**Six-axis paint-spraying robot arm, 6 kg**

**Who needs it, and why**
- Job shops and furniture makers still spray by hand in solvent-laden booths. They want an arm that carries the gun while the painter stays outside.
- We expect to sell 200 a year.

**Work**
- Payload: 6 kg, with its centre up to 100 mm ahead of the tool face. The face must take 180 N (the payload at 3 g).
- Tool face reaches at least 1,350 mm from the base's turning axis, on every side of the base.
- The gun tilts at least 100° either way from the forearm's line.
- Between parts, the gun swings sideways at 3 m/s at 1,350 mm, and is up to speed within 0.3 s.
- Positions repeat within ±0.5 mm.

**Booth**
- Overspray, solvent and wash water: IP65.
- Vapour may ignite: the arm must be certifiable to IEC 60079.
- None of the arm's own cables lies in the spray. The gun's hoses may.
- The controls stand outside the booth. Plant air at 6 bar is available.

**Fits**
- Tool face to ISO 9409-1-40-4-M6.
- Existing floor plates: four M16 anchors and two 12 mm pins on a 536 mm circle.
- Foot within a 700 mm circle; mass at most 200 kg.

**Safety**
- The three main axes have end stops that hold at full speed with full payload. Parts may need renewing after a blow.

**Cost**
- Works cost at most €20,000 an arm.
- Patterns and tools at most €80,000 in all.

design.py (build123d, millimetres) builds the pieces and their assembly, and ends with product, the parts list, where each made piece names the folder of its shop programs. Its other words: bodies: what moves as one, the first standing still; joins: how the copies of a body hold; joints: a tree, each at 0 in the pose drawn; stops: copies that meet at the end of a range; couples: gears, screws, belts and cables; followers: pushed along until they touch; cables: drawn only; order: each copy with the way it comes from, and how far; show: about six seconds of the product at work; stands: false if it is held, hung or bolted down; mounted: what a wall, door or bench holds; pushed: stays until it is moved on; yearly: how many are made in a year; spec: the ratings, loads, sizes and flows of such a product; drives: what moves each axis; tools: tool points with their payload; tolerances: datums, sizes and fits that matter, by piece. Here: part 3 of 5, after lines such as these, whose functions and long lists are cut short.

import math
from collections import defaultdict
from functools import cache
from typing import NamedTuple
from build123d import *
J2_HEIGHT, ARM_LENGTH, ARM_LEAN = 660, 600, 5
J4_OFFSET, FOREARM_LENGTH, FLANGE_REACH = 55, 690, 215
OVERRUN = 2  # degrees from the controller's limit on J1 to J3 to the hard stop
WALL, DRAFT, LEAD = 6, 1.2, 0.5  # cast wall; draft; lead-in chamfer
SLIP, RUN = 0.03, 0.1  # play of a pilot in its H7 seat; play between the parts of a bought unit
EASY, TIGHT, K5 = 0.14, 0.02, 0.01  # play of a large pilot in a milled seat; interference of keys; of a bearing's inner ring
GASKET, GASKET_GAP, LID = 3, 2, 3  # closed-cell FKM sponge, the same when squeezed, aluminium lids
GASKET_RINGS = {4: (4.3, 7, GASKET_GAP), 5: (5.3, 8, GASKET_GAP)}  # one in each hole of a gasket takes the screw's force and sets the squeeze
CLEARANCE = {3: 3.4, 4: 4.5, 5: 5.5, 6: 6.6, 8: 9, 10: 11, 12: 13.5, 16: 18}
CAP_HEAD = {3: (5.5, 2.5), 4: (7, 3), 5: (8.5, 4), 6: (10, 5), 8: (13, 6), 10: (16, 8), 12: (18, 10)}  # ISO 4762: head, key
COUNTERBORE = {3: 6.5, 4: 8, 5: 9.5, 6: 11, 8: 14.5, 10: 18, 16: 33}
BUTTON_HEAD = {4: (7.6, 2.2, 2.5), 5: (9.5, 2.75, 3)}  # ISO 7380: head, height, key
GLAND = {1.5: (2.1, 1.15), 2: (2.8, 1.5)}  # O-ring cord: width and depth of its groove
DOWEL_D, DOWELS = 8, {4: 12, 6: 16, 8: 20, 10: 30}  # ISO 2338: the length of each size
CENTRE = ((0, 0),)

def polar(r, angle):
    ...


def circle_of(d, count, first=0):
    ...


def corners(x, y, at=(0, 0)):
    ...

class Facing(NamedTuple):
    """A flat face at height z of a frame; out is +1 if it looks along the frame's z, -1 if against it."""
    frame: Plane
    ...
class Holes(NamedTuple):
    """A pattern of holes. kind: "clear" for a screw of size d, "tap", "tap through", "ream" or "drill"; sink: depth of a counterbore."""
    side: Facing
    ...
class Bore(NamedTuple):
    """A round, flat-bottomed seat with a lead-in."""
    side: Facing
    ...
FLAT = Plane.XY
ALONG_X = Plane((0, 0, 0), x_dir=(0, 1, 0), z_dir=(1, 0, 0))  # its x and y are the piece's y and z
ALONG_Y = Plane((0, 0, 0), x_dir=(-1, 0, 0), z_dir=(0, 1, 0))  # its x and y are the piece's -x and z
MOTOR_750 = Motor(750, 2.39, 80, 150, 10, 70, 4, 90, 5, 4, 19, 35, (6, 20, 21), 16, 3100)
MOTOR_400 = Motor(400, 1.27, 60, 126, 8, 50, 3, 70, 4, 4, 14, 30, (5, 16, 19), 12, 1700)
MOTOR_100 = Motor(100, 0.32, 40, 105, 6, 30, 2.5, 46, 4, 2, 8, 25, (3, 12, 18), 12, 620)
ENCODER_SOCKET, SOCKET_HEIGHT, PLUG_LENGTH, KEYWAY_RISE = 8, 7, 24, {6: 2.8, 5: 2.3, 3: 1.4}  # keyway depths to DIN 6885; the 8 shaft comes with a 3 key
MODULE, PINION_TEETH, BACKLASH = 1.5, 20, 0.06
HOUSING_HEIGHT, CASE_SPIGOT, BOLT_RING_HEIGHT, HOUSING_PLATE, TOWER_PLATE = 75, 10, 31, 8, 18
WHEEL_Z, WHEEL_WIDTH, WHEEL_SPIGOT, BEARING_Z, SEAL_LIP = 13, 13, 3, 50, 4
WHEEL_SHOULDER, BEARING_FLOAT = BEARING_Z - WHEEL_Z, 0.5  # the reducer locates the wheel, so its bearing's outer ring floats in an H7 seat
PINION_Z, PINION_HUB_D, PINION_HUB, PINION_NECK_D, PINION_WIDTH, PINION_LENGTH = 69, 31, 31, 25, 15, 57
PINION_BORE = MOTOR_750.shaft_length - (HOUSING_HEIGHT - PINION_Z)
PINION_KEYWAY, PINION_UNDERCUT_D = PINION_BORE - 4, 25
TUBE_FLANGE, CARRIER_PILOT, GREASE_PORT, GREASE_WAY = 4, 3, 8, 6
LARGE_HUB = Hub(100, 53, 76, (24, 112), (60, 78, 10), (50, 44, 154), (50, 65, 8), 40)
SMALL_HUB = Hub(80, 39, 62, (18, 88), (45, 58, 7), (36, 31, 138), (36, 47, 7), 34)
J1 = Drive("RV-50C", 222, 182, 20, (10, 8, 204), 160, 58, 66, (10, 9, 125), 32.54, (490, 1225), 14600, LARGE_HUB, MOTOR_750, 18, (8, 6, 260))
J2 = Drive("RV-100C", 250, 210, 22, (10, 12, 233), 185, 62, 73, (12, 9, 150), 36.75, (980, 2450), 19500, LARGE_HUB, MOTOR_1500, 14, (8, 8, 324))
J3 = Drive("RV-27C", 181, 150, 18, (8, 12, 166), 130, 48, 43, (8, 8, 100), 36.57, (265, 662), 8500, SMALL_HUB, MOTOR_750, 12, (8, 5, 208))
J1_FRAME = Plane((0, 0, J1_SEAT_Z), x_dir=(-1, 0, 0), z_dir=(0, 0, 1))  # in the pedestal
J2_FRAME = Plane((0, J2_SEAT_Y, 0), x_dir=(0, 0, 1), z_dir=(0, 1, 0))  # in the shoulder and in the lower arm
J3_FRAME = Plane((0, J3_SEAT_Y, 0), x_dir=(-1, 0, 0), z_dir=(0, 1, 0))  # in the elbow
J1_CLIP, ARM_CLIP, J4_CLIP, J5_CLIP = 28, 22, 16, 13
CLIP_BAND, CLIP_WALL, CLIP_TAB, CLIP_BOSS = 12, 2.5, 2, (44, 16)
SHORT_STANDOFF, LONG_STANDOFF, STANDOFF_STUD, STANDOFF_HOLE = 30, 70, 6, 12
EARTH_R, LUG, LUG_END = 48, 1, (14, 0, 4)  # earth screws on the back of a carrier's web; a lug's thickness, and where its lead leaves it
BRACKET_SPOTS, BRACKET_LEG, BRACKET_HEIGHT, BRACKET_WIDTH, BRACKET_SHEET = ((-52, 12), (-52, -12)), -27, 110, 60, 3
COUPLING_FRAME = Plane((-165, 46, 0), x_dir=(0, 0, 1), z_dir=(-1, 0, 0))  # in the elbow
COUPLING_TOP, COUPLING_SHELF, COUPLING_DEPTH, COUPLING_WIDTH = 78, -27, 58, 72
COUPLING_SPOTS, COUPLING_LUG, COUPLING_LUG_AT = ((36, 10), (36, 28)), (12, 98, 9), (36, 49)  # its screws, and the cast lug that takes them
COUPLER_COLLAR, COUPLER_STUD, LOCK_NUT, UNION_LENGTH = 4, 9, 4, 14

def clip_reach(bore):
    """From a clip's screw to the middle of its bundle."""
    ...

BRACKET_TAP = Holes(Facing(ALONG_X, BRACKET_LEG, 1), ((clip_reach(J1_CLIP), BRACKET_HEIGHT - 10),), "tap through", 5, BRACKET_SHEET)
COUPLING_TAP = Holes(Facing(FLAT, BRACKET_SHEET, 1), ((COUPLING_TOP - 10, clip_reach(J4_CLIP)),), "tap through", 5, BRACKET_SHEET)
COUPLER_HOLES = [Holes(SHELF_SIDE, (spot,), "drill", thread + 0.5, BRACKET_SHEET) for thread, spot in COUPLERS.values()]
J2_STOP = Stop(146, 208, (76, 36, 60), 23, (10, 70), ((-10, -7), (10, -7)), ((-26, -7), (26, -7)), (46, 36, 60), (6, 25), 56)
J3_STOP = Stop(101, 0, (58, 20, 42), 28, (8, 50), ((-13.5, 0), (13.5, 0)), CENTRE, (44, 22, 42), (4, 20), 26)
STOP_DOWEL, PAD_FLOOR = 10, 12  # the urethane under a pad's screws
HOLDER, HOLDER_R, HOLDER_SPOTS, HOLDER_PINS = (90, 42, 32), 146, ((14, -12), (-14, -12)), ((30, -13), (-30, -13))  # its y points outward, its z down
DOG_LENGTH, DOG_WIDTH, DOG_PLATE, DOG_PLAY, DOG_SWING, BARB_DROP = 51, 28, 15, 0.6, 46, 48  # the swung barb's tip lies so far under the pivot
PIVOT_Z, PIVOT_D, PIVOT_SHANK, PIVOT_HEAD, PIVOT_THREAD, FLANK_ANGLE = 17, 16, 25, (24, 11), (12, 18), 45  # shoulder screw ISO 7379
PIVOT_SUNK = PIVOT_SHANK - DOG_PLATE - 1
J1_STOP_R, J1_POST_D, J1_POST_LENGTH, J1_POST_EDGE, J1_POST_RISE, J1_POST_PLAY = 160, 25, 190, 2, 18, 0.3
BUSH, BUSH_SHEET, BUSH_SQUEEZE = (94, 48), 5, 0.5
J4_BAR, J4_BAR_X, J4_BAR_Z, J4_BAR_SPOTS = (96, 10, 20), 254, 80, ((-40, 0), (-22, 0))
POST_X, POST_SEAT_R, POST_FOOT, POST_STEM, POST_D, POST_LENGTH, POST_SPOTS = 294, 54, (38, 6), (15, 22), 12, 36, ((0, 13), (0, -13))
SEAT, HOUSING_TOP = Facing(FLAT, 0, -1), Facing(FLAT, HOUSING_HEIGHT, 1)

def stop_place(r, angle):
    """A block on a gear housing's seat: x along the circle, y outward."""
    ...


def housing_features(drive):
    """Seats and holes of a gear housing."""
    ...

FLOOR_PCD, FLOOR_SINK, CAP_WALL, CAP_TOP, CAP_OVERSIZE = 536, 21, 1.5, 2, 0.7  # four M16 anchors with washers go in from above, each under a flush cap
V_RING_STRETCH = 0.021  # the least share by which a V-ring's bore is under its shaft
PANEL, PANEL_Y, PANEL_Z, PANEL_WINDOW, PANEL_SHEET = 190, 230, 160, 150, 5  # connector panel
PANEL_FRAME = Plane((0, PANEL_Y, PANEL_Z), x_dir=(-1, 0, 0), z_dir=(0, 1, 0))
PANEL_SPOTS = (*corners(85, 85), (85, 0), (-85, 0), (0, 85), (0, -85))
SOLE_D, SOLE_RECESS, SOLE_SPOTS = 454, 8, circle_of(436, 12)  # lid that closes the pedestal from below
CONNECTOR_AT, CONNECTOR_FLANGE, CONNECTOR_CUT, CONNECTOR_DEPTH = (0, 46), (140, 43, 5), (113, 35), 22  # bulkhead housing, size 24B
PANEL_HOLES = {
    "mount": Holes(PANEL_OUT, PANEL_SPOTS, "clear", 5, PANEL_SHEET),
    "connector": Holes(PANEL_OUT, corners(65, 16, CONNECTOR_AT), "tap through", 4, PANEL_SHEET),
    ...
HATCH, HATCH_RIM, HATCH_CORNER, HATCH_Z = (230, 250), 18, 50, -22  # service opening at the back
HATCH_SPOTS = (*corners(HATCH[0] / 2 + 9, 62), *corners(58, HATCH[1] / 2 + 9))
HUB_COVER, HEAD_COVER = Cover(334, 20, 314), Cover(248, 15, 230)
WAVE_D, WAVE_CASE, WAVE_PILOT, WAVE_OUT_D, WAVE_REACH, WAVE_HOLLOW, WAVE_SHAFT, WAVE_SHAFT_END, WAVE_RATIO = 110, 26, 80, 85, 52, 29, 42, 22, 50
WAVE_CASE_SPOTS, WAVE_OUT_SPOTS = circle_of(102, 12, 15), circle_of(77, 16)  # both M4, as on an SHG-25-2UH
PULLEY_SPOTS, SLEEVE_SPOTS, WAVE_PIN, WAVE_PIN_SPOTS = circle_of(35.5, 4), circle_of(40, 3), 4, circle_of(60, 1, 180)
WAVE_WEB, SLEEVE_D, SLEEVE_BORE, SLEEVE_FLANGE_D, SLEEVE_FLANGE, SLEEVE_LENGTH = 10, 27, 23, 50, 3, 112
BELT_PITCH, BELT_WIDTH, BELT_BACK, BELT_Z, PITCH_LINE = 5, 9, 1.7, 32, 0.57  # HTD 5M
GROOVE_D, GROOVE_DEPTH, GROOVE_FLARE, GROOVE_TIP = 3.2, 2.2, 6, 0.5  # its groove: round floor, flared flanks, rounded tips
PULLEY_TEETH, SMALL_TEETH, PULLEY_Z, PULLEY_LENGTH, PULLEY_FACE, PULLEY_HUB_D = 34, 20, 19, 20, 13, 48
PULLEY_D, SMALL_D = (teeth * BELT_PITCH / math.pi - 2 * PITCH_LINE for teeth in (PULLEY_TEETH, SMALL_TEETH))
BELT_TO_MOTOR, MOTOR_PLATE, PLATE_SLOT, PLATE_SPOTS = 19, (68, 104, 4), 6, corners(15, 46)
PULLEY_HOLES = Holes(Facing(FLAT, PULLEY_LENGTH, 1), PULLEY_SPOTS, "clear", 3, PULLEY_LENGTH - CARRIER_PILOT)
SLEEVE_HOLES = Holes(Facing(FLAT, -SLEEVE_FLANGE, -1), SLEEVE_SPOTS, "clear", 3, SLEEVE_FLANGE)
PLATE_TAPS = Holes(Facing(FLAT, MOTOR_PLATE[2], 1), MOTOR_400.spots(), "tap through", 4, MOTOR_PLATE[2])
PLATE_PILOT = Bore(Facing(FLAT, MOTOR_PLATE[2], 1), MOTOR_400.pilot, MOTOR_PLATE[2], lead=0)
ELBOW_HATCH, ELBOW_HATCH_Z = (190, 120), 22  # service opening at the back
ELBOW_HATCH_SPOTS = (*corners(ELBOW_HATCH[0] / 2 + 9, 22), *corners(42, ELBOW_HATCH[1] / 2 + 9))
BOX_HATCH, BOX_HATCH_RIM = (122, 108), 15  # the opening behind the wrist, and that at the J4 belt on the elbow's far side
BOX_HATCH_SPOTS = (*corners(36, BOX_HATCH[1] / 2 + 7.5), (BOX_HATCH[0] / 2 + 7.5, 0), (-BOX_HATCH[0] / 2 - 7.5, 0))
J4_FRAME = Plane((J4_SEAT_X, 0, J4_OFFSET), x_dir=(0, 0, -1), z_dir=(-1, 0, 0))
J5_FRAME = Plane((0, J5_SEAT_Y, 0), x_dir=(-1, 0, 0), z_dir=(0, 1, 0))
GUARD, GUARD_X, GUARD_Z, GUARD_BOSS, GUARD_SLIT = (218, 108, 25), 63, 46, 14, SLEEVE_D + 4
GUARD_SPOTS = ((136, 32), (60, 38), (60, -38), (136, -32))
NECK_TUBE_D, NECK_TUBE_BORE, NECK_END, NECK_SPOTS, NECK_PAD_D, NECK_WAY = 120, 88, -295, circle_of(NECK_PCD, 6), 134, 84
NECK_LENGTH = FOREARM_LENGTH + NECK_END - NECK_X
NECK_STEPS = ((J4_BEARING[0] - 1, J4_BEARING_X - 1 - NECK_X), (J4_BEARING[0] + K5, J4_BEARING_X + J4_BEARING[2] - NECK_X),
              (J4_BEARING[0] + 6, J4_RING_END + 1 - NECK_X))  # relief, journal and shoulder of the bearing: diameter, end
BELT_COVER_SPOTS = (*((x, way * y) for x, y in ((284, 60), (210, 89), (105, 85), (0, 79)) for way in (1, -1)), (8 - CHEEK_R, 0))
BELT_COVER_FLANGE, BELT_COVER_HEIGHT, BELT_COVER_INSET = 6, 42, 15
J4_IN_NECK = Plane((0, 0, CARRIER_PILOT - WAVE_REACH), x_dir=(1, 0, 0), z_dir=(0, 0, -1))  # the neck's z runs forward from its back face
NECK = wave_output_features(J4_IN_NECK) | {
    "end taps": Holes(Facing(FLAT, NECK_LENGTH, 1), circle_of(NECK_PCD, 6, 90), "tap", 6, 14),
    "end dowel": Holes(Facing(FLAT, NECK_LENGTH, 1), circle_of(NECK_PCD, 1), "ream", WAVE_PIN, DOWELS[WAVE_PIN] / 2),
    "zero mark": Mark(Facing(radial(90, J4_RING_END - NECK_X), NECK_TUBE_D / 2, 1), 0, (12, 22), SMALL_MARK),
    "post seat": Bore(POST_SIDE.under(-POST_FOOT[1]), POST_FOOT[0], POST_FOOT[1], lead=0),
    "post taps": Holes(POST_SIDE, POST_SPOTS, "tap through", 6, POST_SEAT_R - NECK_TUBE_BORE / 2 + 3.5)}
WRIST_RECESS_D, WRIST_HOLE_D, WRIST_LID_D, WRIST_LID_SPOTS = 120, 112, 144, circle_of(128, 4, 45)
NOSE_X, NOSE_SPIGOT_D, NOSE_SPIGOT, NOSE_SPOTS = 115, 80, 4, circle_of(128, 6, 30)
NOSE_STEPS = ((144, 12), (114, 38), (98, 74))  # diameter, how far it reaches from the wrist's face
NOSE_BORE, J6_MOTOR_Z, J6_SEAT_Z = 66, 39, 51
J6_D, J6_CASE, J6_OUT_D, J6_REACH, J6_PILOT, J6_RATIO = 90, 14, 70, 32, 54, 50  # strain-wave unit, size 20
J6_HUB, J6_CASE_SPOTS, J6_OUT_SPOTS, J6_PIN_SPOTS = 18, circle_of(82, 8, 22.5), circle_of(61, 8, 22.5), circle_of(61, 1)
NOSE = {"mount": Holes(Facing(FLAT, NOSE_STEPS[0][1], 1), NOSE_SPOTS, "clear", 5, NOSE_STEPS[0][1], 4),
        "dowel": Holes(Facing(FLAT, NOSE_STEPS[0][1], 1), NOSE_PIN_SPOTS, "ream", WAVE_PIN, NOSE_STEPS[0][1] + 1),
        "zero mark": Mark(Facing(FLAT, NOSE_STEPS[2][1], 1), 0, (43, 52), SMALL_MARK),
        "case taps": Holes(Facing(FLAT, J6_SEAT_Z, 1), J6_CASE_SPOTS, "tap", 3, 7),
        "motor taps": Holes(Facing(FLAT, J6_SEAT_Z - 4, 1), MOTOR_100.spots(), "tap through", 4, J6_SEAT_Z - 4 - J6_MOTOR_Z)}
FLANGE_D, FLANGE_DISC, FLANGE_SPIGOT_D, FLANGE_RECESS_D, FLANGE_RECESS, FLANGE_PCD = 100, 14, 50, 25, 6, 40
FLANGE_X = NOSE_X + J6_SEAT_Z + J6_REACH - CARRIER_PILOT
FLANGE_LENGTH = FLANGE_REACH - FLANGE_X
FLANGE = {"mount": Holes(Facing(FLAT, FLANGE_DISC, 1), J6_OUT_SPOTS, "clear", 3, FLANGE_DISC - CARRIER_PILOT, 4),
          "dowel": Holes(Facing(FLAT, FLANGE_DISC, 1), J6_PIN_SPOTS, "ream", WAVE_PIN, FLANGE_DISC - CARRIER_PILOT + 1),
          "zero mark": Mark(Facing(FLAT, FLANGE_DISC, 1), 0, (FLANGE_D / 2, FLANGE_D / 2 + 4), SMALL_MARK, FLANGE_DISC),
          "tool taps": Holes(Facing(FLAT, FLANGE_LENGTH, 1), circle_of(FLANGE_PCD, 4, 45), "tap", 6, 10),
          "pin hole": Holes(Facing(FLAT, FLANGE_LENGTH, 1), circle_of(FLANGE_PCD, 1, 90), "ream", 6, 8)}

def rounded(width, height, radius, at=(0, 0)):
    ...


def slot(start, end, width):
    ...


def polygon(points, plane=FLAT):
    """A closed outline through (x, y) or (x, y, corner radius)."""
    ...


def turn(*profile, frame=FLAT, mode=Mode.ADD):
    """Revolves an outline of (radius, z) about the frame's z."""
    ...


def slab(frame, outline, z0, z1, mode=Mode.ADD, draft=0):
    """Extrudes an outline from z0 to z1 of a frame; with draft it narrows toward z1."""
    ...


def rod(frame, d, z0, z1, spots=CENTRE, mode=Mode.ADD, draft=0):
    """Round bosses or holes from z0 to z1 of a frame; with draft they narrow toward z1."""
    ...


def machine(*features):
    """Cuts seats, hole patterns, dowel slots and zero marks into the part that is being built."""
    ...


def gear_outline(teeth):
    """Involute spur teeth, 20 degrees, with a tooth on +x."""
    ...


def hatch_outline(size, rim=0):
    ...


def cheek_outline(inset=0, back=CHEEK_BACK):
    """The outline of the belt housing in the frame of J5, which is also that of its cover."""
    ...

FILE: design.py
# ================================================================ turned and milled pieces
def make_pinion():
    """Input pinion, z from the hub's end: keyed on the motor shaft and drawn onto its end by one screw."""
    hub, neck, bore = PINION_HUB_D / 2, PINION_NECK_D / 2, MOTOR_750.shaft / 2
    with BuildPart() as pinion:
        turn((0, 0), (hub - LEAD, 0), (hub, LEAD), (hub, PINION_HUB - 1), (neck, PINION_HUB + 2), (neck, PINION_LENGTH - PINION_WIDTH), (0, PINION_LENGTH - PINION_WIDTH))
        slab(FLAT, gear_outline(PINION_TEETH), PINION_LENGTH - PINION_WIDTH, PINION_LENGTH)
        machine(Bore(SEAT, 2 * bore, PINION_BORE), PINION_SCREW)
        rod(FLAT, PINION_UNDERCUT_D, PINION_KEYWAY, PINION_BORE, mode=Mode.SUBTRACT)
        slab(FLAT, polygon(corners((bore + KEYWAY_RISE[6]) / 2, 3, ((bore + KEYWAY_RISE[6]) / 2, 0))), 0, PINION_KEYWAY, Mode.SUBTRACT)
    return pinion.part


PINION_SCREW = Holes(Facing(FLAT, PINION_LENGTH, 1), CENTRE, "clear", 5, PINION_LENGTH - PINION_BORE, 5.5)


def wheel_holes(hub):
    top = Facing(FLAT, WHEEL_WIDTH, 1)
    return Holes(top, circle_of(hub.pcd, 6), "clear", 5, WHEEL_WIDTH), Holes(top, circle_of(hub.windows[1], 6, 30), "drill", hub.windows[0], WHEEL_WIDTH)


def make_wheel(hub):
    """Centre wheel, z from its face on the reducer's input; its journal is k5 in the ball bearing."""
    journal, seat = (hub.bearing[0] + K5) / 2, WHEEL_SHOULDER
    end, rim = BEARING_Z - WHEEL_Z + hub.bearing[2], MODULE * (hub.teeth / 2 - 4)
    with BuildPart() as wheel:
        turn((0, 0), (rim, 0), (rim, WHEEL_WIDTH), (journal + 2, WHEEL_WIDTH), (journal + 2, seat), (journal, seat), (journal, end - LEAD), (journal - LEAD, end), (0, end))
        machine(Bore(SEAT, hub.bore, end, lead=0), Bore(SEAT, hub.spigot, WHEEL_SPIGOT + 0.5), *wheel_holes(hub))
        slab(FLAT, gear_outline(hub.teeth) - disc(2 * rim), 0, WHEEL_WIDTH)
    return wheel.part


def make_large_wheel():
    return make_wheel(LARGE_HUB)


def make_small_wheel():
    return make_wheel(SMALL_HUB)


def tube_holes(hub):
    return Holes(Facing(FLAT, -TUBE_FLANGE, -1), circle_of(hub.tube_pcd, 4, 45), "clear", 4, TUBE_FLANGE)


def make_tube(hub):
    """Cable tube, z from the seat of its flange; both mouths are flared for the cables."""
    outer, bore, length, flange = hub.tube[0] / 2 - SLIP / 2, hub.tube[1] / 2, hub.tube[2], hub.tube_flange / 2
    with BuildPart() as tube:
        turn((bore + 2, -TUBE_FLANGE), (flange, -TUBE_FLANGE), (flange, 0), (outer, 0), (outer, length - 2), (outer - 0.7, length), (bore + 1, length),
             (bore, length - 1), (bore, 2 - TUBE_FLANGE))
        machine(tube_holes(hub))
    return tube.part


def make_large_tube():
    return make_tube(LARGE_HUB)


def make_small_tube():
    return make_tube(SMALL_HUB)


def make_sleeve():
    outer, bore, flange = SLEEVE_D / 2, SLEEVE_BORE / 2, SLEEVE_FLANGE_D / 2
    with BuildPart() as sleeve:
        turn((bore + 1, -SLEEVE_FLANGE), (flange, -SLEEVE_FLANGE), (flange, 0), (outer, 0), (outer, SLEEVE_LENGTH - LEAD), (outer - LEAD, SLEEVE_LENGTH),
             (bore + LEAD, SLEEVE_LENGTH), (bore, SLEEVE_LENGTH - LEAD), (bore, 1 - SLEEVE_FLANGE))
        machine(SLEEVE_HOLES)
    return sleeve.part


def pulley_outline(d, teeth):
    """HTD 5M grooves, with one on +x."""
    x, y = polar(GROOVE_D / 2, 90 + GROOVE_FLARE)
    mouth = y + GROOVE_DEPTH * math.tan(math.radians(GROOVE_FLARE))
    with BuildSketch() as groove:
        with BuildLine():
            ThreePointArc((x, y), (-GROOVE_D / 2, 0), (x, -y))
            Polyline((x, -y), (x + GROOVE_DEPTH, -mouth), (x + GROOVE_DEPTH, mouth), (x, y))
        make_face()
    with BuildSketch() as outline:
        Circle(d / 2)
        with PolarLocations(d / 2 - GROOVE_DEPTH + GROOVE_D / 2, teeth):
            add(groove.sketch, mode=Mode.SUBTRACT)
        fillet([tip for tip in outline.vertices() if Vector(tip).length > d / 2 - GROOVE_TIP / 2], GROOVE_TIP)
    return outline.sketch


def make_pulley():
    with BuildPart() as pulley:
        rod(FLAT, PULLEY_HUB_D, 0, PULLEY_LENGTH - PULLEY_FACE)
        slab(FLAT, pulley_outline(PULLEY_D, PULLEY_TEETH), PULLEY_LENGTH - PULLEY_FACE, PULLEY_LENGTH)
        machine(Bore(SEAT, WAVE_HOLLOW, PULLEY_LENGTH, lead=0), Bore(SEAT, WAVE_SHAFT, CARRIER_PILOT), PULLEY_HOLES)
    return pulley.part


def make_neck():
    outer, bore, web = NECK_TUBE_D / 2 - SLIP / 2, NECK_TUBE_BORE / 2, CARRIER_PILOT + WAVE_WEB
    (relief, a), (journal, b), (shoulder, c) = ((d / 2, z) for d, z in NECK_STEPS)
    with BuildPart() as neck:
        turn((0, 0), (relief - LEAD, 0), (relief, LEAD), (relief, a - 2), (journal, a), (journal, b), (shoulder, b), (shoulder, c), (outer - LEAD, c), (outer, c + LEAD),
             (outer, NECK_LENGTH - LEAD), (outer - LEAD, NECK_LENGTH), (bore + 1, NECK_LENGTH), (bore, NECK_LENGTH - 1), (bore, web), (0, web))
        machine(*NECK.values())
    return neck.part


def make_nose():
    """J6 housing, z from the wrist's face: the motor enters from behind, the strain-wave unit from the front."""
    (flange, a), (step, b), (tip, c) = ((d / 2, z) for d, z in NOSE_STEPS)
    spigot = NOSE_SPIGOT_D / 2 - SLIP / 2
    with BuildPart() as nose:
        turn((0, -NOSE_SPIGOT), (spigot - LEAD, -NOSE_SPIGOT), (spigot, LEAD - NOSE_SPIGOT), (spigot, 0), (flange, 0), (flange, a - 1), (flange - 1, a),
             (step, a), (step, b - 3), (step - 3, b), (tip, b), (tip, c - 1), (tip - 1, c), (0, c))
        machine(Bore(SEAT.under(-NOSE_SPIGOT), NOSE_BORE, J6_MOTOR_Z + NOSE_SPIGOT), Bore(SEAT.under(J6_MOTOR_Z), MOTOR_100.pilot, J6_SEAT_Z - J6_MOTOR_Z),
                Bore(Facing(FLAT, c, 1), J6_D + 1, c - J6_SEAT_Z), Bore(Facing(FLAT, J6_SEAT_Z, 1), J6_PILOT, 4), *NOSE.values())
    return nose.part


def make_tool_flange():
    outer, spigot = FLANGE_D / 2, FLANGE_SPIGOT_D / 2 - 0.01
    with BuildPart() as flange:
        turn((0, 0), (outer - 1, 0), (outer, 1), (outer, FLANGE_DISC - 2), (outer - 2, FLANGE_DISC), (spigot, FLANGE_DISC), (spigot, FLANGE_LENGTH - LEAD),
             (spigot - LEAD, FLANGE_LENGTH), (0, FLANGE_LENGTH))
        machine(Bore(SEAT, J6_OUT_D, CARRIER_PILOT), Bore(Facing(FLAT, FLANGE_LENGTH, 1), FLANGE_RECESS_D, FLANGE_RECESS), *FLANGE.values())
    return flange.part


HOLDER_HOLES = Holes(Facing(FLAT, HOLDER[2], 1), HOLDER_SPOTS, "clear", 10, HOLDER[2])
HOLDER_PIN_HOLES = Holes(HOLDER_HOLES.side, HOLDER_PINS, "ream", STOP_DOWEL, HOLDER[2] + 1)
POCKET_FLOOR = Facing(ALONG_Y, HOLDER[1] / 2 - DOG_PLATE, 1)
PIVOT_SEAT = Bore(POCKET_FLOOR, PIVOT_D, PIVOT_SUNK, (0, PIVOT_Z), 0)  # H7: the screw's shoulder takes the shear
PIVOT_TAP = Holes(POCKET_FLOOR.under(PIVOT_SUNK), (PIVOT_SEAT.at,), "tap through", PIVOT_THREAD[0], HOLDER[1] - DOG_PLATE - PIVOT_SUNK)
DOG_HOLE = Holes(Facing(FLAT, DOG_PLATE, 1), CENTRE, "drill", PIVOT_D + 0.25, DOG_PLATE)
BAR_HOLES = Holes(Facing(FLAT, J4_BAR[2], 1), J4_BAR_SPOTS, "clear", 5, J4_BAR[2])
POST_HOLES = Holes(Facing(FLAT, POST_FOOT[1], 1), POST_SPOTS, "clear", 6, POST_FOOT[1])


def make_stop_block(stop):
    half, side = stop.block[0] / 2, stop.block[1] / 2
    lean = side * math.tan(math.radians(stop.mitre))
    with BuildPart() as block:
        slab(FLAT, polygon(((half + lean, side), (-half - lean, side), (lean - half, -side), (half - lean, -side))), 0, stop.block[2])
        machine(stop.holes(), stop.pin_holes(), *stop.end_taps())
    return block.part


def make_stop_pad(stop):
    with BuildPart() as pad:
        Box(*stop.pad, align=(Align.CENTER, Align.CENTER, Align.MIN))
        machine(*stop.pad_holes())
    return pad.part


def make_large_block():
    return make_stop_block(J2_STOP)


def make_small_block():
    return make_stop_block(J3_STOP)


def make_large_pad():
    return make_stop_pad(J2_STOP)


def make_small_pad():
    return make_stop_pad(J3_STOP)


def make_pedestal_stop():
    """The post that the J1 dog meets, z from its foot."""
    r = J1_POST_D / 2
    with BuildPart() as post:
        turn((0, 0), (r, 0), (r, J1_POST_LENGTH - J1_POST_EDGE), (r - J1_POST_EDGE, J1_POST_LENGTH), (0, J1_POST_LENGTH))
        chamfer(post.edges().sort_by(Axis.Z)[0], J1_POST_EDGE)
    return post.part


def make_stop_bush():
    with BuildPart() as bush:
        with BuildSketch():
            SlotOverall(*(size + BUSH_SQUEEZE for size in BUSH), rotation=90)
            Circle((J1_POST_D - BUSH_SQUEEZE) / 2, mode=Mode.SUBTRACT)
        extrude(amount=BUSH_SHEET)
    return bush.part


def dog_pocket(beyond):
    """The two flanks on which the dog stops, run out so far beyond the holder's lower face."""
    flank, mouth = math.radians(FLANK_ANGLE), HOLDER[2] + beyond
    apex = PIVOT_Z - (DOG_WIDTH / 2 + DOG_PLAY) / math.sin(flank)
    half = (mouth - apex) * math.tan(flank)
    return polygon(((half, mouth), (-half, mouth), (0, apex, DOG_WIDTH / 2 + DOG_PLAY)))


def make_dog_holder():
    with BuildPart() as holder:
        Box(*HOLDER, align=(Align.CENTER, Align.CENTER, Align.MIN))
        slab(ALONG_Y, dog_pocket(1), POCKET_FLOOR.z, HOLDER[1] / 2, Mode.SUBTRACT)
        machine(HOLDER_HOLES, HOLDER_PIN_HOLES, PIVOT_SEAT, PIVOT_TAP)
    return holder.part


def make_j1_dog():
    """Hangs along +y from its pivot. Swung onto a flank, a barb lies so far behind the pivot that it meets the post at the end of the overrun."""
    half, swing = DOG_WIDTH / 2, math.radians(DOG_SWING)
    behind = J1_POST_D / 2 + J1_STOP_R * math.sin(math.radians(OVERRUN))
    root, tip = ((drop * math.sin(swing) - behind * math.cos(swing), drop * math.cos(swing) + behind * math.sin(swing))
                 for drop in ((half + behind * math.cos(swing)) / math.sin(swing), BARB_DROP))
    side = ((half, 0), root, tip, (half / 2, DOG_LENGTH))
    with BuildPart() as dog:
        with BuildSketch():
            with BuildLine():
                Polyline(*side, *((-x, y) for x, y in side[::-1]))
                ThreePointArc((-half, 0), (0, -half), (half, 0))
            make_face()
        extrude(amount=DOG_PLATE)
        machine(DOG_HOLE)
    return dog.part


def make_j4_bar():
    with BuildPart() as bar:
        Box(*J4_BAR, align=(Align.CENTER, Align.CENTER, Align.MIN))
        machine(BAR_HOLES)
    return bar.part


def post_profile():
    """The J4 post from its foot up; the stem is thickest where it bends most."""
    foot, tip = POST_FOOT[0] / 2 - SLIP / 2, POST_D / 2
    return ((foot - LEAD, 0), (foot, LEAD), (foot, POST_FOOT[1]), (POST_STEM[0] / 2, POST_FOOT[1]), (tip, POST_STEM[1]), (tip, POST_LENGTH - LEAD), (tip - LEAD, POST_LENGTH))


def make_j4_post():
    with BuildPart() as post:
        turn((0, 0), *post_profile(), (0, POST_LENGTH))
        machine(POST_HOLES)
    return post.part


# ================================================================ pieces from sheet
def flat_piece(outline, thickness, spots, hole, window=None):
    with BuildPart() as piece:
        extrude(outline, thickness, dir=(0, 0, 1))
        if window:
            extrude(window, thickness, dir=(0, 0, 1), mode=Mode.SUBTRACT)
        rod(FLAT, hole, 0, thickness, spots, Mode.SUBTRACT)
    return piece.part


def flat_lid(outline, spots, screw):
    return flat_piece(outline, LID, spots, CLEARANCE[screw])


def flat_gasket(outline, spots, screw, window):
    return flat_piece(outline, GASKET, spots, GASKET_RINGS[screw][1], window)


def disc(d):
    with BuildSketch() as outline:
        Circle(d / 2)
    return outline.sketch


def make_pedestal_lid():
    return flat_lid(disc(SOLE_D), SOLE_SPOTS, 4)


def make_pedestal_gasket():
    return flat_gasket(disc(SOLE_D), SOLE_SPOTS, 4, disc(SOLE_D - 32))


def make_shoulder_lid():
    return flat_lid(hatch_outline(HATCH, HATCH_RIM), HATCH_SPOTS, 5)


def make_shoulder_gasket():
    return flat_gasket(hatch_outline(HATCH, HATCH_RIM), HATCH_SPOTS, 5, hatch_outline(HATCH))


def make_elbow_lid():
    return flat_lid(hatch_outline(ELBOW_HATCH, HATCH_RIM), ELBOW_HATCH_SPOTS, 5)


def make_elbow_gasket():
    return flat_gasket(hatch_outline(ELBOW_HATCH, HATCH_RIM), ELBOW_HATCH_SPOTS, 5, hatch_outline(ELBOW_HATCH))


def make_forearm_lid():
    return flat_lid(hatch_outline(BOX_HATCH, BOX_HATCH_RIM), BOX_HATCH_SPOTS, 4)


def make_forearm_gasket():
    return flat_gasket(hatch_outline(BOX_HATCH, BOX_HATCH_RIM), BOX_HATCH_SPOTS, 4, hatch_outline(BOX_HATCH))


def make_wrist_lid():
    return flat_lid(disc(WRIST_LID_D), WRIST_LID_SPOTS, 4)


def make_wrist_gasket():
    return flat_gasket(disc(WRIST_LID_D), WRIST_LID_SPOTS, 4, disc(WRIST_HOLE_D))


def make_hub_gasket():
    return flat_gasket(disc(HUB_COVER.d), HUB_COVER.holes().spots, 5, disc(HUB_COVER.d - 34))


def make_head_gasket():
    return flat_gasket(disc(HEAD_COVER.d), HEAD_COVER.holes().spots, 5, disc(HEAD_COVER.d - 32))


def make_belt_gasket():
    return flat_gasket(cheek_outline(), BELT_COVER_SPOTS, 4, cheek_outline(BELT_COVER_INSET + 1))


def make_panel_gasket():
    return flat_gasket(rounded(PANEL, PANEL, 8), PANEL_SPOTS, 5, rounded(PANEL_WINDOW, PANEL_WINDOW, 10))


def make_belt_guard():
    """Keeps the harness off the J5 belt and pulley; it slides in under the harness, with its slit round the cable sleeve."""
    return flat_piece(rounded(*GUARD, (GUARD_X, 0)), LID, GUARD_SPOTS, CLEARANCE[5], slot((0, 0), (0, -GUARD[1]), GUARD_SLIT))


def make_panel():
    with BuildPart() as panel:
        slab(FLAT, rounded(PANEL, PANEL, 8), 0, PANEL_SHEET)
        slab(FLAT, rounded(*CONNECTOR_CUT, 2, CONNECTOR_AT), 0, PANEL_SHEET, Mode.SUBTRACT)
        machine(*PANEL_HOLES.values())
    return panel.part


def make_motor_plate():
    """Carries a belt motor; its slots set the belt's tension."""
    with BuildPart() as plate:
        with BuildSketch():
            RectangleRounded(*MOTOR_PLATE[:2], 4)
            with Locations(*PLATE_SPOTS):
                SlotCenterToCenter(PLATE_SLOT, CLEARANCE[4], mode=Mode.SUBTRACT)
        extrude(amount=MOTOR_PLATE[2])
        machine(PLATE_PILOT, PLATE_TAPS)
    return plate.part


def folded(line, thickness, width):
    """A strip bent along its middle line (x, z), with inside radii of one thickness."""
    with BuildPart() as strip:
        with BuildSketch(Plane.XZ):
            with BuildLine():
                FilletPolyline(*line, radius=1.5 * thickness)
            trace(line_width=thickness)
        extrude(amount=width / 2, both=True)
    return strip.part


BRACKET_LINE = ((BRACKET_SPOTS[0][0] - 8, BRACKET_SHEET / 2), (BRACKET_LEG - BRACKET_SHEET / 2, BRACKET_SHEET / 2), (BRACKET_LEG - BRACKET_SHEET / 2, BRACKET_HEIGHT))
COUPLING_LINE = ((COUPLING_TOP, BRACKET_SHEET / 2), (COUPLING_SHELF - BRACKET_SHEET / 2, BRACKET_SHEET / 2), (COUPLING_SHELF - BRACKET_SHEET / 2, COUPLING_DEPTH))


def make_harness_bracket():
    """Carries a clip well clear of a cable tube's mouth, which lengthens the stretch that twists."""
    with BuildPart() as bracket:
        add(folded(BRACKET_LINE, BRACKET_SHEET, BRACKET_WIDTH))
        rod(FLAT, CLEARANCE[4], 0, BRACKET_SHEET, BRACKET_SPOTS, Mode.SUBTRACT)
        machine(BRACKET_TAP)
    return bracket.part


def make_coupling_bracket():
    """Its shelf carries the couplers of the wrist harness, and its back the clip on the elbow's side of J4."""
    with BuildPart() as bracket:
        add(folded(COUPLING_LINE, BRACKET_SHEET, COUPLING_WIDTH))
        rod(FLAT, CLEARANCE[5], 0, BRACKET_SHEET, COUPLING_SPOTS, Mode.SUBTRACT)
        machine(COUPLING_TAP, *COUPLER_HOLES)
    return bracket.part


# ================================================================ bought pieces
# Reducers have their catalogue outside, bore and mass. The cycloidal ones are ordered with their centre gear, whose hollow shaft ends in a flange;
# all have a pin hole in their output. Their teeth are left out
def hexagon(across_flats):
    with BuildSketch() as outline:
        RegularPolygon(across_flats / 2, 6, major_radius=False)
    return outline.sketch


def ring(bore, outside, length):
    with BuildPart() as part:
        turn((bore / 2, 0), (outside / 2, 0), (outside / 2, length), (bore / 2, length))
    return part.part


def cap_screw(d, length):
    head, key = CAP_HEAD[d]
    with BuildPart() as screw:
        turn((0, -length), (0.4 * d, -length), (d / 2, 0.1 * d - length), (d / 2, 0), (head / 2, 0), (head / 2, 0.9 * d), (head / 2 - 0.1 * d, d), (0, d))
        slab(FLAT, hexagon(key), d, 0.45 * d, Mode.SUBTRACT)
    return screw.part


def button_screw(d, length):
    head, height, key = BUTTON_HEAD[d]
    with BuildPart() as screw:
        turn((0, -length), (0.4 * d, -length), (d / 2, 0.1 * d - length), (d / 2, 0), (head / 2, 0), (head / 2, 0.15 * height), (0.4 * head, 0.6 * height),
             (0.24 * head, height), (0, height))
        slab(FLAT, hexagon(key), height, 0.3 * height, Mode.SUBTRACT)
    return screw.part


def set_screw(d, length):
    with BuildPart() as screw:
        turn((0, -length), (0.35 * d, -length), (d / 2, 0.15 * d - length), (d / 2, 0), (0, 0))
        slab(FLAT, hexagon(d / 2), 0, -d / 2, Mode.SUBTRACT)
    return screw.part


def make_pivot_screw():
    """Shoulder screw, z from the face of its shoulder."""
    (head, height), (d, length), shank, r = PIVOT_HEAD, PIVOT_THREAD, PIVOT_SHANK, PIVOT_D / 2 - SLIP / 2
    with BuildPart() as screw:
        turn((0, -length), (0.4 * d, -length), (d / 2, 0.1 * d - length), (d / 2, 0), (r, 0), (r, shank), (head / 2, shank), (head / 2, shank + height), (0, shank + height))
        slab(FLAT, hexagon(PIVOT_D / 2), shank + height, shank + height / 2, Mode.SUBTRACT)
    return screw.part


def dowel(d):
    length = DOWELS[d]
    with BuildPart() as pin:
        turn((0, 0), (0.4 * d, 0), (d / 2, 0.1 * d), (d / 2, length - 0.1 * d), (0.4 * d, length), (0, length))
    return pin.part


def o_ring(bore, cord):
    with BuildPart() as seal:
        Torus((bore + cord) / 2, cord / 2)
    return seal.part


def key_outline(motor, less=0):
    """A parallel key, in the plane of the motor's y and z."""
    width, length, middle = motor.key
    with BuildSketch() as outline:
        with Locations((0, -middle)):
            SlotOverall(length, width - less, rotation=90)
    return outline.sketch


def key_depths(motor):
    top = motor.shaft / 2 + KEYWAY_RISE[motor.key[0]] - 0.2
    return top - motor.key[0], top


def keyway(motor, z0, z1):
    reach = motor.shaft / 2 + KEYWAY_RISE[motor.key[0]]
    slab(FLAT, polygon(corners(reach / 2, motor.key[0] / 2, (reach / 2, 0))), z0, z1, Mode.SUBTRACT)


def make_key(motor):
    with BuildPart() as key:
        slab(ALONG_X, key_outline(motor), *key_depths(motor))
    return key.part


def rotor_profile(motor, play=0):
    shaft, core, end = motor.shaft / 2 + play, motor.square / 4 + play, 0.5 * motor.length
    return ((0, -motor.shaft_length), (shaft - LEAD, -motor.shaft_length), (shaft, LEAD - motor.shaft_length), (shaft, 2 * motor.flange - play),
            (core, 2 * motor.flange - play), (core, end + play), (shaft, end + play), (shaft, 0.85 * motor.length + play), (0, 0.85 * motor.length + play))


def socket_side(motor):
    return Facing(ALONG_Y, motor.square / 2, 1)


def make_motor(motor):
    """Flange at z = 0, then stator, brake and encoder cap; the power and encoder sockets stand on +y."""
    half, waist = motor.square / 2, motor.pcd - CAP_HEAD[motor.screw][0] - 2
    with BuildSketch() as section:
        Rectangle(motor.square, motor.square)
        Rectangle(waist, waist, rotation=45, mode=Mode.INTERSECT)
    with BuildPart() as case:
        slab(FLAT, rounded(motor.square, motor.square, motor.square / 10), 0, motor.flange)
        slab(FLAT, section.sketch, motor.flange, motor.length)
        for share in (0.55, 0.78):  # seams between stator, brake and encoder
            turn((half - 1, share * motor.length), (2 * half, share * motor.length), (2 * half, share * motor.length + 1), (half - 1, share * motor.length + 1), mode=Mode.SUBTRACT)
        turn((0, 0), (motor.pilot / 2 - SLIP / 2, 0), (motor.pilot / 2 - SLIP / 2, LEAD - motor.pilot_height), (motor.pilot / 2 - LEAD, -motor.pilot_height), (0, -motor.pilot_height))
        for thread, z in motor.sockets():
            rod(ALONG_Y, thread, half - 2, half + SOCKET_HEIGHT, [(0, z)])
        rod(FLAT, CLEARANCE[motor.screw], 0, motor.flange, motor.spots(), Mode.SUBTRACT)
        turn(*rotor_profile(motor, RUN / 2), mode=Mode.SUBTRACT)
    return case.part


def make_rotor(motor):
    with BuildPart() as rotor:
        turn(*rotor_profile(motor))
        slab(ALONG_X, key_outline(motor, TIGHT), *key_depths(motor), Mode.SUBTRACT)
        if motor.shaft > 10:
            rod(FLAT, 5, -motor.shaft_length, 15 - motor.shaft_length, mode=Mode.SUBTRACT)
    return rotor.part

def make_plug(thread):
    """A keyed circular plug whose coupling nut screws onto its socket."""
    with BuildPart() as plug:
        turn((thread / 2, 1), (thread / 2 + 2, 1), (thread / 2 + 2, 10), (thread / 2 + 1, 11), (thread / 2 + 1, PLUG_LENGTH - 6), (thread / 2 - 1, PLUG_LENGTH),
             (0, PLUG_LENGTH), (0, SOCKET_HEIGHT), (thread / 2, SOCKET_HEIGHT))
    return plug.part


def carrier_profile(drive, play=0):
    """The carrier's outside, with the shoulders of its two angular-contact main bearings."""
    r, low = drive.carrier / 2 - SLIP / 2 + play, 16 - drive.reach
    return (r, low - 16), (r, low - play), (r + 5, low - play), (r + 5, play - 4), (r, play - 4)


def input_profile(drive, play=0):
    r = drive.hollow / 2 + 3 + play
    return (r + 4, -24 - play), (r + 4, play - 16), (r, play - 16)


def make_reducer_case(drive):
    pilot, (width, depth) = drive.pilot / 2 - SLIP / 2, GLAND[2]
    with BuildPart() as case:
        turn((0, 8 - drive.reach), (pilot, 8 - drive.reach), (pilot, -drive.flange), (drive.d / 2, -drive.flange), (drive.d / 2, 0), (pilot + width, 0), (pilot + width, -depth),
             (pilot, -depth), (pilot, CASE_SPIGOT - 1), (pilot - 1, CASE_SPIGOT), (0, CASE_SPIGOT))
        inside = carrier_profile(drive, RUN / 2)
        turn((0, -drive.reach), *inside, (inside[-1][0], CASE_SPIGOT), (0, CASE_SPIGOT), mode=Mode.SUBTRACT)
        rod(FLAT, CLEARANCE[drive.case_bolts[0]], 0, -drive.flange, drive.case_spots(), Mode.SUBTRACT)
    return case.part


def carrier_taps(drive):
    return Holes(Facing(FLAT, -drive.reach, -1), drive.carrier_spots(), "tap through", drive.carrier_bolts[0], 2 * drive.carrier_bolts[0] + 2)


def carrier_pin(drive):
    return Holes(Facing(FLAT, -drive.reach, -1), drive.pin_spots(), "ream", DOWEL_D, DOWELS[DOWEL_D] / 2)


def make_reducer_carrier(drive):
    outside, inside, hollow, (width, depth) = carrier_profile(drive), input_profile(drive, RUN / 2), drive.hollow / 2, GLAND[2]
    with BuildPart() as carrier:
        turn((hollow, -drive.reach), (hollow + 5, -drive.reach), (hollow + 5, depth - drive.reach), (hollow + 5 + width, depth - drive.reach), (hollow + 5 + width, -drive.reach),
             *outside, (outside[-1][0], 2), (inside[-1][0], 2), *inside[::-1], (hollow, inside[0][1]))
        machine(carrier_taps(drive), carrier_pin(drive))
        rod(FLAT, GREASE_WAY, -drive.reach, 2, drive.drain_spots(), Mode.SUBTRACT)
    return carrier.part


def input_taps(drive):
    return Holes(Facing(FLAT, WHEEL_Z, 1), circle_of(drive.hub.pcd, 6), "tap through", 5, WHEEL_Z - 3)


def make_reducer_input(drive):
    """The hollow sun shaft that drives the reducer's cranks."""
    hub, outside = drive.hub, input_profile(drive)
    bore, flange, spigot = hub.bore / 2, hub.pcd / 2 + 6, hub.spigot / 2 - SLIP / 2
    with BuildPart() as shaft:
        turn((bore, outside[0][1]), *outside, (outside[-1][0], 3), (flange, 3), (flange, WHEEL_Z), (spigot, WHEEL_Z), (spigot, WHEEL_Z + WHEEL_SPIGOT), (bore, WHEEL_Z + WHEEL_SPIGOT))
        machine(input_taps(drive))
    return shaft.part


def make_bearing_ring(bearing, outer):
    """One ring of a sealed deep-groove bearing; the outer one carries balls and seals."""
    bore, outside, width = bearing
    race, play = bore / 2 + (outside - bore) / 6, RUN / 2 * outer
    groove = ((race + play, 0.3 * outer), (race + play, 0.3 * width + play), (race - 1 + play, 0.3 * width + play), (race - 1 + play, 0.7 * width - play),
              (race + play, 0.7 * width - play), (race + play, width - 0.3 * outer))
    rest = ((outside / 2 - 2.5, width - 0.3), (outside / 2 - 2.5, width), (outside / 2, width), (outside / 2, 0), (outside / 2 - 2.5, 0), (outside / 2 - 2.5, 0.3))
    with BuildPart() as part:
        turn(*groove, *(rest if outer else ((bore / 2, width), (bore / 2, 0))))
    return part.part


def make_shaft_seal(seal):
    lip, outside, width = seal[0] / 2, seal[1] / 2, seal[2]
    with BuildPart() as part:
        turn((outside, 0), (outside, width), (lip + 1, width), (lip - 0.2, 2), (lip + 0.8, 0.5), (lip + 2.2, 0.5), (lip + 2.6, width - 2), (outside - 1.8, width - 2), (outside - 1.8, 0))
    return part.part


WAVE_TAPS = Holes(Facing(FLAT, -WAVE_REACH, -1), WAVE_OUT_SPOTS, "tap through", 4, 8)
WAVE_PIN_HOLE = Holes(WAVE_TAPS.side, WAVE_PIN_SPOTS, "ream", WAVE_PIN, DOWELS[WAVE_PIN] / 2)
WAVE_SHAFT_TAPS = Holes(Facing(FLAT, WAVE_SHAFT_END, 1), PULLEY_SPOTS, "tap through", 3, 10)
J6_TAPS = Holes(Facing(FLAT, -J6_REACH, -1), J6_OUT_SPOTS, "tap through", 3, 7)
J6_PIN_HOLE = WAVE_PIN_HOLE._replace(side=J6_TAPS.side, spots=J6_PIN_SPOTS)


def flexspline_profile(out_d, case, play=0):
    """The part of a strain-wave unit's output that runs in its crossed-roller bearing."""
    r = out_d / 2 - 8 + play
    return (r, -case - RUN), (r, 3 - case - play), (r + 5, 3 - case - play), (r + 5, play - 4), (0, play - 4)


def cam_profile(shaft, out_d, case, play=0):
    r, cam = shaft / 2 - SLIP / 2 + play, out_d / 2 - 13 + play
    return (r, -case - 2 - play), (r, -case / 2 - 5 - play), (cam, -case / 2 - 5 - play), (cam, play - case / 2 + 1), (r, play - case / 2 + 1)


def make_wave_case(d, case, pilot, out_d, shaft, spots, screw):
    with BuildPart() as part:
        turn((0, -case), (d / 2, -case), (d / 2, 0), (pilot / 2 - SLIP / 2, 0), (pilot / 2 - SLIP / 2, 3.3), (pilot / 2 - LEAD, 3.8), (0, 3.8))
        turn((0, -case - RUN), *flexspline_profile(out_d, case, RUN / 2), mode=Mode.SUBTRACT)
        rod(FLAT, shaft + RUN, -5, 4, mode=Mode.SUBTRACT)
        rod(FLAT, CLEARANCE[screw], 0, -case, spots, Mode.SUBTRACT)
    return part.part


def make_wave_output(reach, case, out_d, shaft, hollow, *holes):
    r, cam = out_d / 2 - SLIP / 2, cam_profile(shaft, out_d, case, RUN / 2)
    with BuildPart() as part:
        turn((0, -reach), (r - LEAD, -reach), (r, LEAD - reach), (r, -case - RUN), *flexspline_profile(out_d, case))
        turn((0, cam[0][1]), *cam, (cam[-1][0], 0), (0, 0), mode=Mode.SUBTRACT)
        if hollow:
            rod(FLAT, hollow, 0, -reach, mode=Mode.SUBTRACT)
        machine(*holes)
    return part.part


def make_wave_input(shaft, out_d, case, bore, end):
    cam = cam_profile(shaft, out_d, case)
    with BuildPart() as part:
        turn((bore / 2, cam[0][1]), *cam, (cam[-1][0], end), (bore / 2, end))
        if bore == WAVE_HOLLOW:
            machine(WAVE_SHAFT_TAPS)
        else:
            keyway(MOTOR_100, cam[0][1], end)
    return part.part


SET_SCREW_Z, SMALL_HUB_D = -8.5, 26


def make_small_pulley():
    """Flanged stock pulley, in the motor's frame."""
    with BuildPart() as pulley:
        rod(FLAT, SMALL_HUB_D, -5, 7 - BELT_TO_MOTOR)
        slab(FLAT, pulley_outline(SMALL_D, SMALL_TEETH), 6 - BELT_TO_MOTOR, -6 - BELT_TO_MOTOR)
        for z in (6, -7):
            rod(FLAT, SMALL_D + 5, z - BELT_TO_MOTOR, z + 1 - BELT_TO_MOTOR)
        rod(FLAT, MOTOR_400.shaft, 0, -30, mode=Mode.SUBTRACT)
        keyway(MOTOR_400, 0, -30)
        rod(ALONG_Y, 3, 0, SMALL_HUB_D, [(0, SET_SCREW_Z)], Mode.SUBTRACT)
    return pulley.part


def make_belt(centres):
    """The belt's back, lying on the tips of both pulleys; its teeth are left out."""
    wrap = math.degrees(math.acos((PULLEY_D - SMALL_D) / 2 / centres))
    with BuildPart() as belt:
        for more, mode in ((BELT_BACK, Mode.ADD), (0, Mode.SUBTRACT)):
            large, small = PULLEY_D / 2 + more, SMALL_D / 2 + more
            with BuildSketch():
                with BuildLine():
                    a = ThreePointArc(*(polar(large, angle) for angle in (wrap, 180, -wrap)))
                    b = ThreePointArc(*(Vector(centres, 0) + polar(small, angle) for angle in (wrap, 0, -wrap)))
                    Line(a @ 0, b @ 0)
                    Line(a @ 1, b @ 1)
                make_face()
            extrude(amount=BELT_WIDTH / 2, both=True, mode=mode)
    return belt.part


def make_fitting(thread, stud, across_flats, collar, d, length, bore=0):
    """A plug, spacer or air fitting: a threaded stud under a hexagon and a round body."""
    with BuildPart() as fitting:
        rod(FLAT, thread, 0, -stud)
        slab(FLAT, hexagon(across_flats), 0, collar)
        if length > collar:
            rod(FLAT, d, collar, length)
        if bore:
            rod(FLAT, bore, length, 1 if bore == thread else -stud, mode=Mode.SUBTRACT)
    return fitting.part


def make_standoff(length):
    with BuildPart() as standoff:
        add(make_fitting(5, STANDOFF_STUD, 8, length, 0, length))
        machine(standoff_tap(length))
    return standoff.part


def standoff_tap(length):
    return Holes(Facing(FLAT, length, 1), CENTRE, "tap through", 5, STANDOFF_HOLE)


def make_clip(bore):
    """A steel band with its rubber lining, closed: the screw stands on the origin, and the bundle runs along y."""
    middle = ((clip_reach(bore), bore / 2 + CLIP_WALL),)
    with BuildPart() as clip:
        rod(ALONG_Y, bore + 2 * CLIP_WALL - RUN, -CLIP_BAND / 2, CLIP_BAND / 2, middle)
        slab(FLAT, polygon(((-clip_reach(bore), -CLIP_BAND / 2), (6, -CLIP_BAND / 2, 4), (6, CLIP_BAND / 2, 4), (-clip_reach(bore), CLIP_BAND / 2))), 0, CLIP_TAB)
        rod(ALONG_Y, bore, -CLIP_BAND / 2, CLIP_BAND / 2, middle, Mode.SUBTRACT)
        rod(FLAT, 5.3, 0, CLIP_TAB, mode=Mode.SUBTRACT)
    return clip.part


def make_coupler(thread, socket, stud=COUPLER_STUD, ends=(1, -1)):
    """A bulkhead socket: a threaded stud under a hexagon, with a socket for a circular plug on one end or on both."""
    with BuildPart() as coupler:
        add(make_fitting(thread, stud, thread + 3, COUPLER_COLLAR, 0, 0))
        for way in ends:
            start = COUPLER_COLLAR if way > 0 else -stud
            rod(FLAT, socket, start, start + way * SOCKET_HEIGHT)
    return coupler.part


def make_lock_nut(thread):
    with BuildPart() as nut:
        slab(FLAT, hexagon(thread + 3), 0, LOCK_NUT)
        rod(FLAT, thread, 0, LOCK_NUT, mode=Mode.SUBTRACT)
    return nut.part


def make_v_ring(shaft, height, body, fitted):
    """Stretched onto its shaft, z from the face on which its lip runs."""
    r, bore, hinge_z = shaft / 2 - 0.2, shaft / 2 * (1 - V_RING_STRETCH), fitted - body
    with BuildPart() as part:
        turn((bore, fitted), (r + height, fitted), (r + height, hinge_z + 1), (r + 2.5, hinge_z + 0.5), (r + height, 0.6), (r + height - 0.8, -0.2), (r, hinge_z - 0.5),
             (bore, hinge_z))
    return part.part


def make_floor_cap():
    """Keeps wash water out of the counterbore; its skirt stands round the anchor's washer, and its top lies on the anchor's head."""
    r = (COUNTERBORE[16] + CAP_OVERSIZE) / 2
    with BuildPart() as cap:
        turn((0, FLOOR_SINK), (r, FLOOR_SINK), (r, LEAD), (r - LEAD, 0), (r - CAP_WALL, 0), (r - CAP_WALL, FLOOR_SINK - CAP_TOP), (0, FLOOR_SINK - CAP_TOP))
    return cap.part


def make_connector():
    """Heavy-duty bulkhead housing with its crimp insert, and two lugs for the screws that lock the hood onto its seal."""
    length, width, flange = CONNECTOR_FLANGE
    with BuildPart() as connector:
        slab(FLAT, rounded(length, width, 4), 0, flange)
        slab(FLAT, rounded(length - 22, width - 2, 5), flange, 28)
        slab(FLAT, rounded(length - 28, width - 8, 3), 20, 28, Mode.SUBTRACT)
        slab(FLAT, rounded(CONNECTOR_CUT[0] - 2, CONNECTOR_CUT[1] - 2, 2), 0, -CONNECTOR_DEPTH)
        for way in (1, -1):
            slab(FLAT, rounded(14, 14, 4, (way * (length / 2 - 7), 0)), flange - 1, 22)
            rod(FLAT, 6, 10, 22, [(way * (length / 2 - 5.5), 0)], Mode.SUBTRACT)
        rod(FLAT, CLEARANCE[4], 0, flange, corners(65, 16), Mode.SUBTRACT)
    return connector.part


def make_earth_lug():
    with BuildPart() as lug:
        slab(FLAT, rounded(20, 10, 4.9, (5, 0)), 0, LUG)
        slab(FLAT, rounded(8, 5, 1, (13, 0)), 0, LUG_END[2])
        rod(FLAT, 5.3, 0, LUG, mode=Mode.SUBTRACT)
    return lug.part


# ================================================================ places, bodies and order of assembly
SHOULDER_AT = Pos(0, 0, J2_HEIGHT)
ARM_AT = SHOULDER_AT * Rot(0, -ARM_LEAN, 0)
ELBOW_AT = Pos((ARM_AT * Pos(0, 0, ARM_LENGTH)).position)
WRIST_AT = ELBOW_AT * Pos(FOREARM_LENGTH, 0, J4_OFFSET)
J1_AT, J2_AT, J3_AT = J1_FRAME.location, SHOULDER_AT * J2_FRAME.location, ELBOW_AT * J3_FRAME.location
J4_AT, J5_AT, NOSE_AT = ELBOW_AT * J4_FRAME.location, WRIST_AT * J5_FRAME.location, WRIST_AT * ALONG_X.offset(NOSE_X).location
NECK_AT = J4_AT * J4_IN_NECK.location.inverse()
FLANGE_AT = WRIST_AT * ALONG_X.offset(FLANGE_X).location
HOLDER_AT = J1_AT * stop_place(HOLDER_R, 0)
PIVOT_AT = HOLDER_AT * ALONG_Y.location * Pos(0, PIVOT_Z, POCKET_FLOOR.z)
PANEL_AT = PANEL_FRAME.offset(GASKET_GAP).location
COUPLING_AT = ELBOW_AT * COUPLING_FRAME.location
FLIP, HERE = Rot(180, 0, 0), Location()

PLACES, BODIES, JOINS = defaultdict(list), defaultdict(list, base=[]), []
PLUGS = {}  # for each joint, the cable ends of its motor's power plug and encoder plug


def point(place, x=0, y=0, z=0):
    return (place * Pos(x, y, z)).position


def axis(place, way=1):
    return [round(v, 6) for v in point(place, z=way) - point(place)]


def fit(piece, body, *places):
    """Sets copies of a piece on a body, and gives their names."""
    names = [f"{piece}-{len(PLACES[piece]) + k + 1}" for k in range(len(places))]
    PLACES[piece] += places
    BODIES[body] += names
    return names


def put(names, place=None, way=1, travel=0):
    """A step of the assembly: the copies come in along the z of a place."""
    return {"put": names, "from": axis(place, way), "travel": travel} if place else {"put": names}


def group(name, steps, place, way, travel):
    return [{"group": name, "steps": steps}, put([f"@{name}"], place, way, travel)]


def screws(d, length, body, seats, head="Cap", sunk=0):
    return put(fit(f"{head} screw M{d}x{length}", body, *seats), seats[0], 1, length + sunk + 2)


def screw_down(holes, at, length, body, head="Cap", lift=0):
    """Screws in a pattern of holes of the piece that stands at a place; lift: what lies between the holes' face and the heads."""
    return screws(holes.d, length, body, [at * seat * Pos(0, 0, lift) for seat in holes.seats()], head, holes.sink)


def dowels(holes, at, body, host, way=1):
    """Dowels that reach the floors of their holes. With way -1 the host is the piece that lies on those holes: they are pressed into it on the bench,
    over an anvil, so that no force goes through a strain-wave unit's bearing."""
    seats = [at * seat * Pos(0, 0, -holes.depth) for seat in holes.seats()]
    names = fit(f"Dowel {holes.d}", body, *seats)
    JOINS.extend([name, host, "press"] for name in names)
    return put(names, seats[0], way, holes.depth + 2)


def seal(bore, cord, body, place, way, travel=20):
    return put(fit(f"O-ring {bore}x{cord}", body, place), place, way, travel)


def keyed_motor(joint, motor, body, at, turned=0):
    """A motor with its key: the first steps of its group, and the place of its shaft."""
    shaft, rotor = at * Rot(0, 0, turned), f"{joint} rotor"
    parts = fit(f"Motor {motor.watts} W", body, at) + fit(f"Rotor {motor.watts} W", rotor, shaft)
    key = fit(f"Key {motor.key[0]}", rotor, shaft)
    JOINS.append([key[0], parts[1], "press"])
    MOTORS[joint] = parts
    return [put(parts), put(key, shaft * Rot(0, 90, 0), 1, 10)], shaft


def plugs(joint, motor, body, at, *way_out):
    seats = {thread: at * socket_side(motor).at(0, z) for thread, z in motor.sockets()}
    PLUGS[joint] = [seat * Pos(0, 0, PLUG_LENGTH) for seat in seats.values()]
    return [{"put": fit(f"Plug M{thread}", body, seat), "path": [axis(seat, SOCKET_HEIGHT + 1), *way_out]} for thread, seat in seats.items()]


MOTORS, MESHES, EARTHS, CLIPS, COUPLED = {}, {}, {}, {}, {}


def main_drive(joint, drive, at, carrier_at, body, other, spin):
    """The steps that build a main drive on the bench. Its case goes with body, its carrier with other."""
    hub, motor, found, size, spinning = drive.hub, drive.motor, housing_features(drive), "Large" if drive.hub == LARGE_HUB else "Small", f"{joint} input"
    housing = fit(f"{joint} housing", body, at)
    lip = fit(f"{size} shaft seal", body, at * Pos(0, 0, HOUSING_HEIGHT - SEAL_LIP - hub.seal[2]))
    bearing = fit(f"{size} bearing outer", body, at * Pos(0, 0, BEARING_Z)) + fit(f"{size} bearing inner", spinning, at * Pos(0, 0, BEARING_Z))
    unit = fit(f"{joint} reducer case", body, at) + fit(f"{joint} reducer carrier", other, carrier_at) + fit(f"{joint} reducer input", spinning, at)
    wheel_at, motor_at = at * Pos(0, 0, WHEEL_Z), at * Pos(hub.offset, 0, HOUSING_HEIGHT) * Rot(0, 0, spin)
    wheel = fit(f"{size} centre wheel", spinning, wheel_at)
    motor_steps, shaft = keyed_motor(joint, motor, body, motor_at, 180 / PINION_TEETH)
    pinion_at = shaft * Pos(0, 0, PINION_Z - HOUSING_HEIGHT) * FLIP
    pinion = fit("Pinion", f"{joint} rotor", pinion_at)
    JOINS.extend([[lip[0], housing[0], "press"], [bearing[1], wheel[0], "press"]])
    MESHES[joint] = [unit[2], unit[1]], pinion + wheel
    return [put(housing), put(lip, at, -1, 80), dowels(found["dowels"], at, body, housing[0]),
            *group(f"{joint} reducer", [put(unit), put(wheel, at, 1, 10), screw_down(wheel_holes(hub)[0], wheel_at, 20, spinning),
                                        put(bearing, at, 1, 15),  # warmed, and pushed to its shoulder by the inner ring
                                        seal(drive.pilot, 2, body, at * Pos(0, 0, -GLAND[2][1] / 2), 1, 70)], at, -1, 70),
            screw_down(found["case taps"], at, {J1: 35, J2: 40, J3: 30}[drive], body, lift=drive.flange),
            *harness_bracket(joint, at, body, found["bracket taps"]),
            *group(f"{joint} motor", [*motor_steps, put(pinion, at, -1, 35), screw_down(PINION_SCREW, pinion_at, 35, f"{joint} rotor"),
                                      seal(motor.pilot, 1.5, body, motor_at * Pos(0, 0, -GLAND[1.5][1] / 2), -1, 75)], at, 1, 70),
            screw_down(found["motor taps"], at, 25 if motor.screw == 8 else 20, body, lift=motor.flange),
            put(fit("Grease plug", body, *(at * seat for seat in found["grease ports"].seats())), at, 1, 10),
            dowels(carrier_pin(drive), carrier_at, other, unit[1]),
            seal(drive.hollow + 10, 2, other, carrier_at * Pos(0, 0, GLAND[2][1] / 2 - drive.reach), -1)], motor_at


def clip(name, bore, body, seat, length, turned=0, way_out=()):
    """A clip and its screw on a seat; the middle of its bundle goes into CLIPS."""
    place = seat * Rot(0, 0, turned)
    CLIPS[name] = place * Pos(-clip_reach(bore), 0, bore / 2 + CLIP_WALL)
    return [{"put": fit(f"Clip {bore}", body, place), "path": [axis(place, 10), *way_out]}, screws(5, length, body, [place * Pos(0, 0, CLIP_TAB)])]


def clip_on_standoff(name, bore, body, seat, *way_out):
    return [put(fit(f"Standoff M5x{LONG_STANDOFF}", body, seat), seat, 1, 10), *clip(name, bore, body, seat * Pos(0, 0, LONG_STANDOFF), 10, 0, way_out)]


def harness_bracket(joint, at, body, taps):
    top = at * HOUSING_TOP.at()
    return [put(fit("Harness bracket", body, top), at, 1, 20), screw_down(taps, at, 10, body, lift=BRACKET_SHEET),
            *clip(joint, J1_CLIP if joint == "J1" else ARM_CLIP, body, top * BRACKET_TAP.seats()[0], 8)]
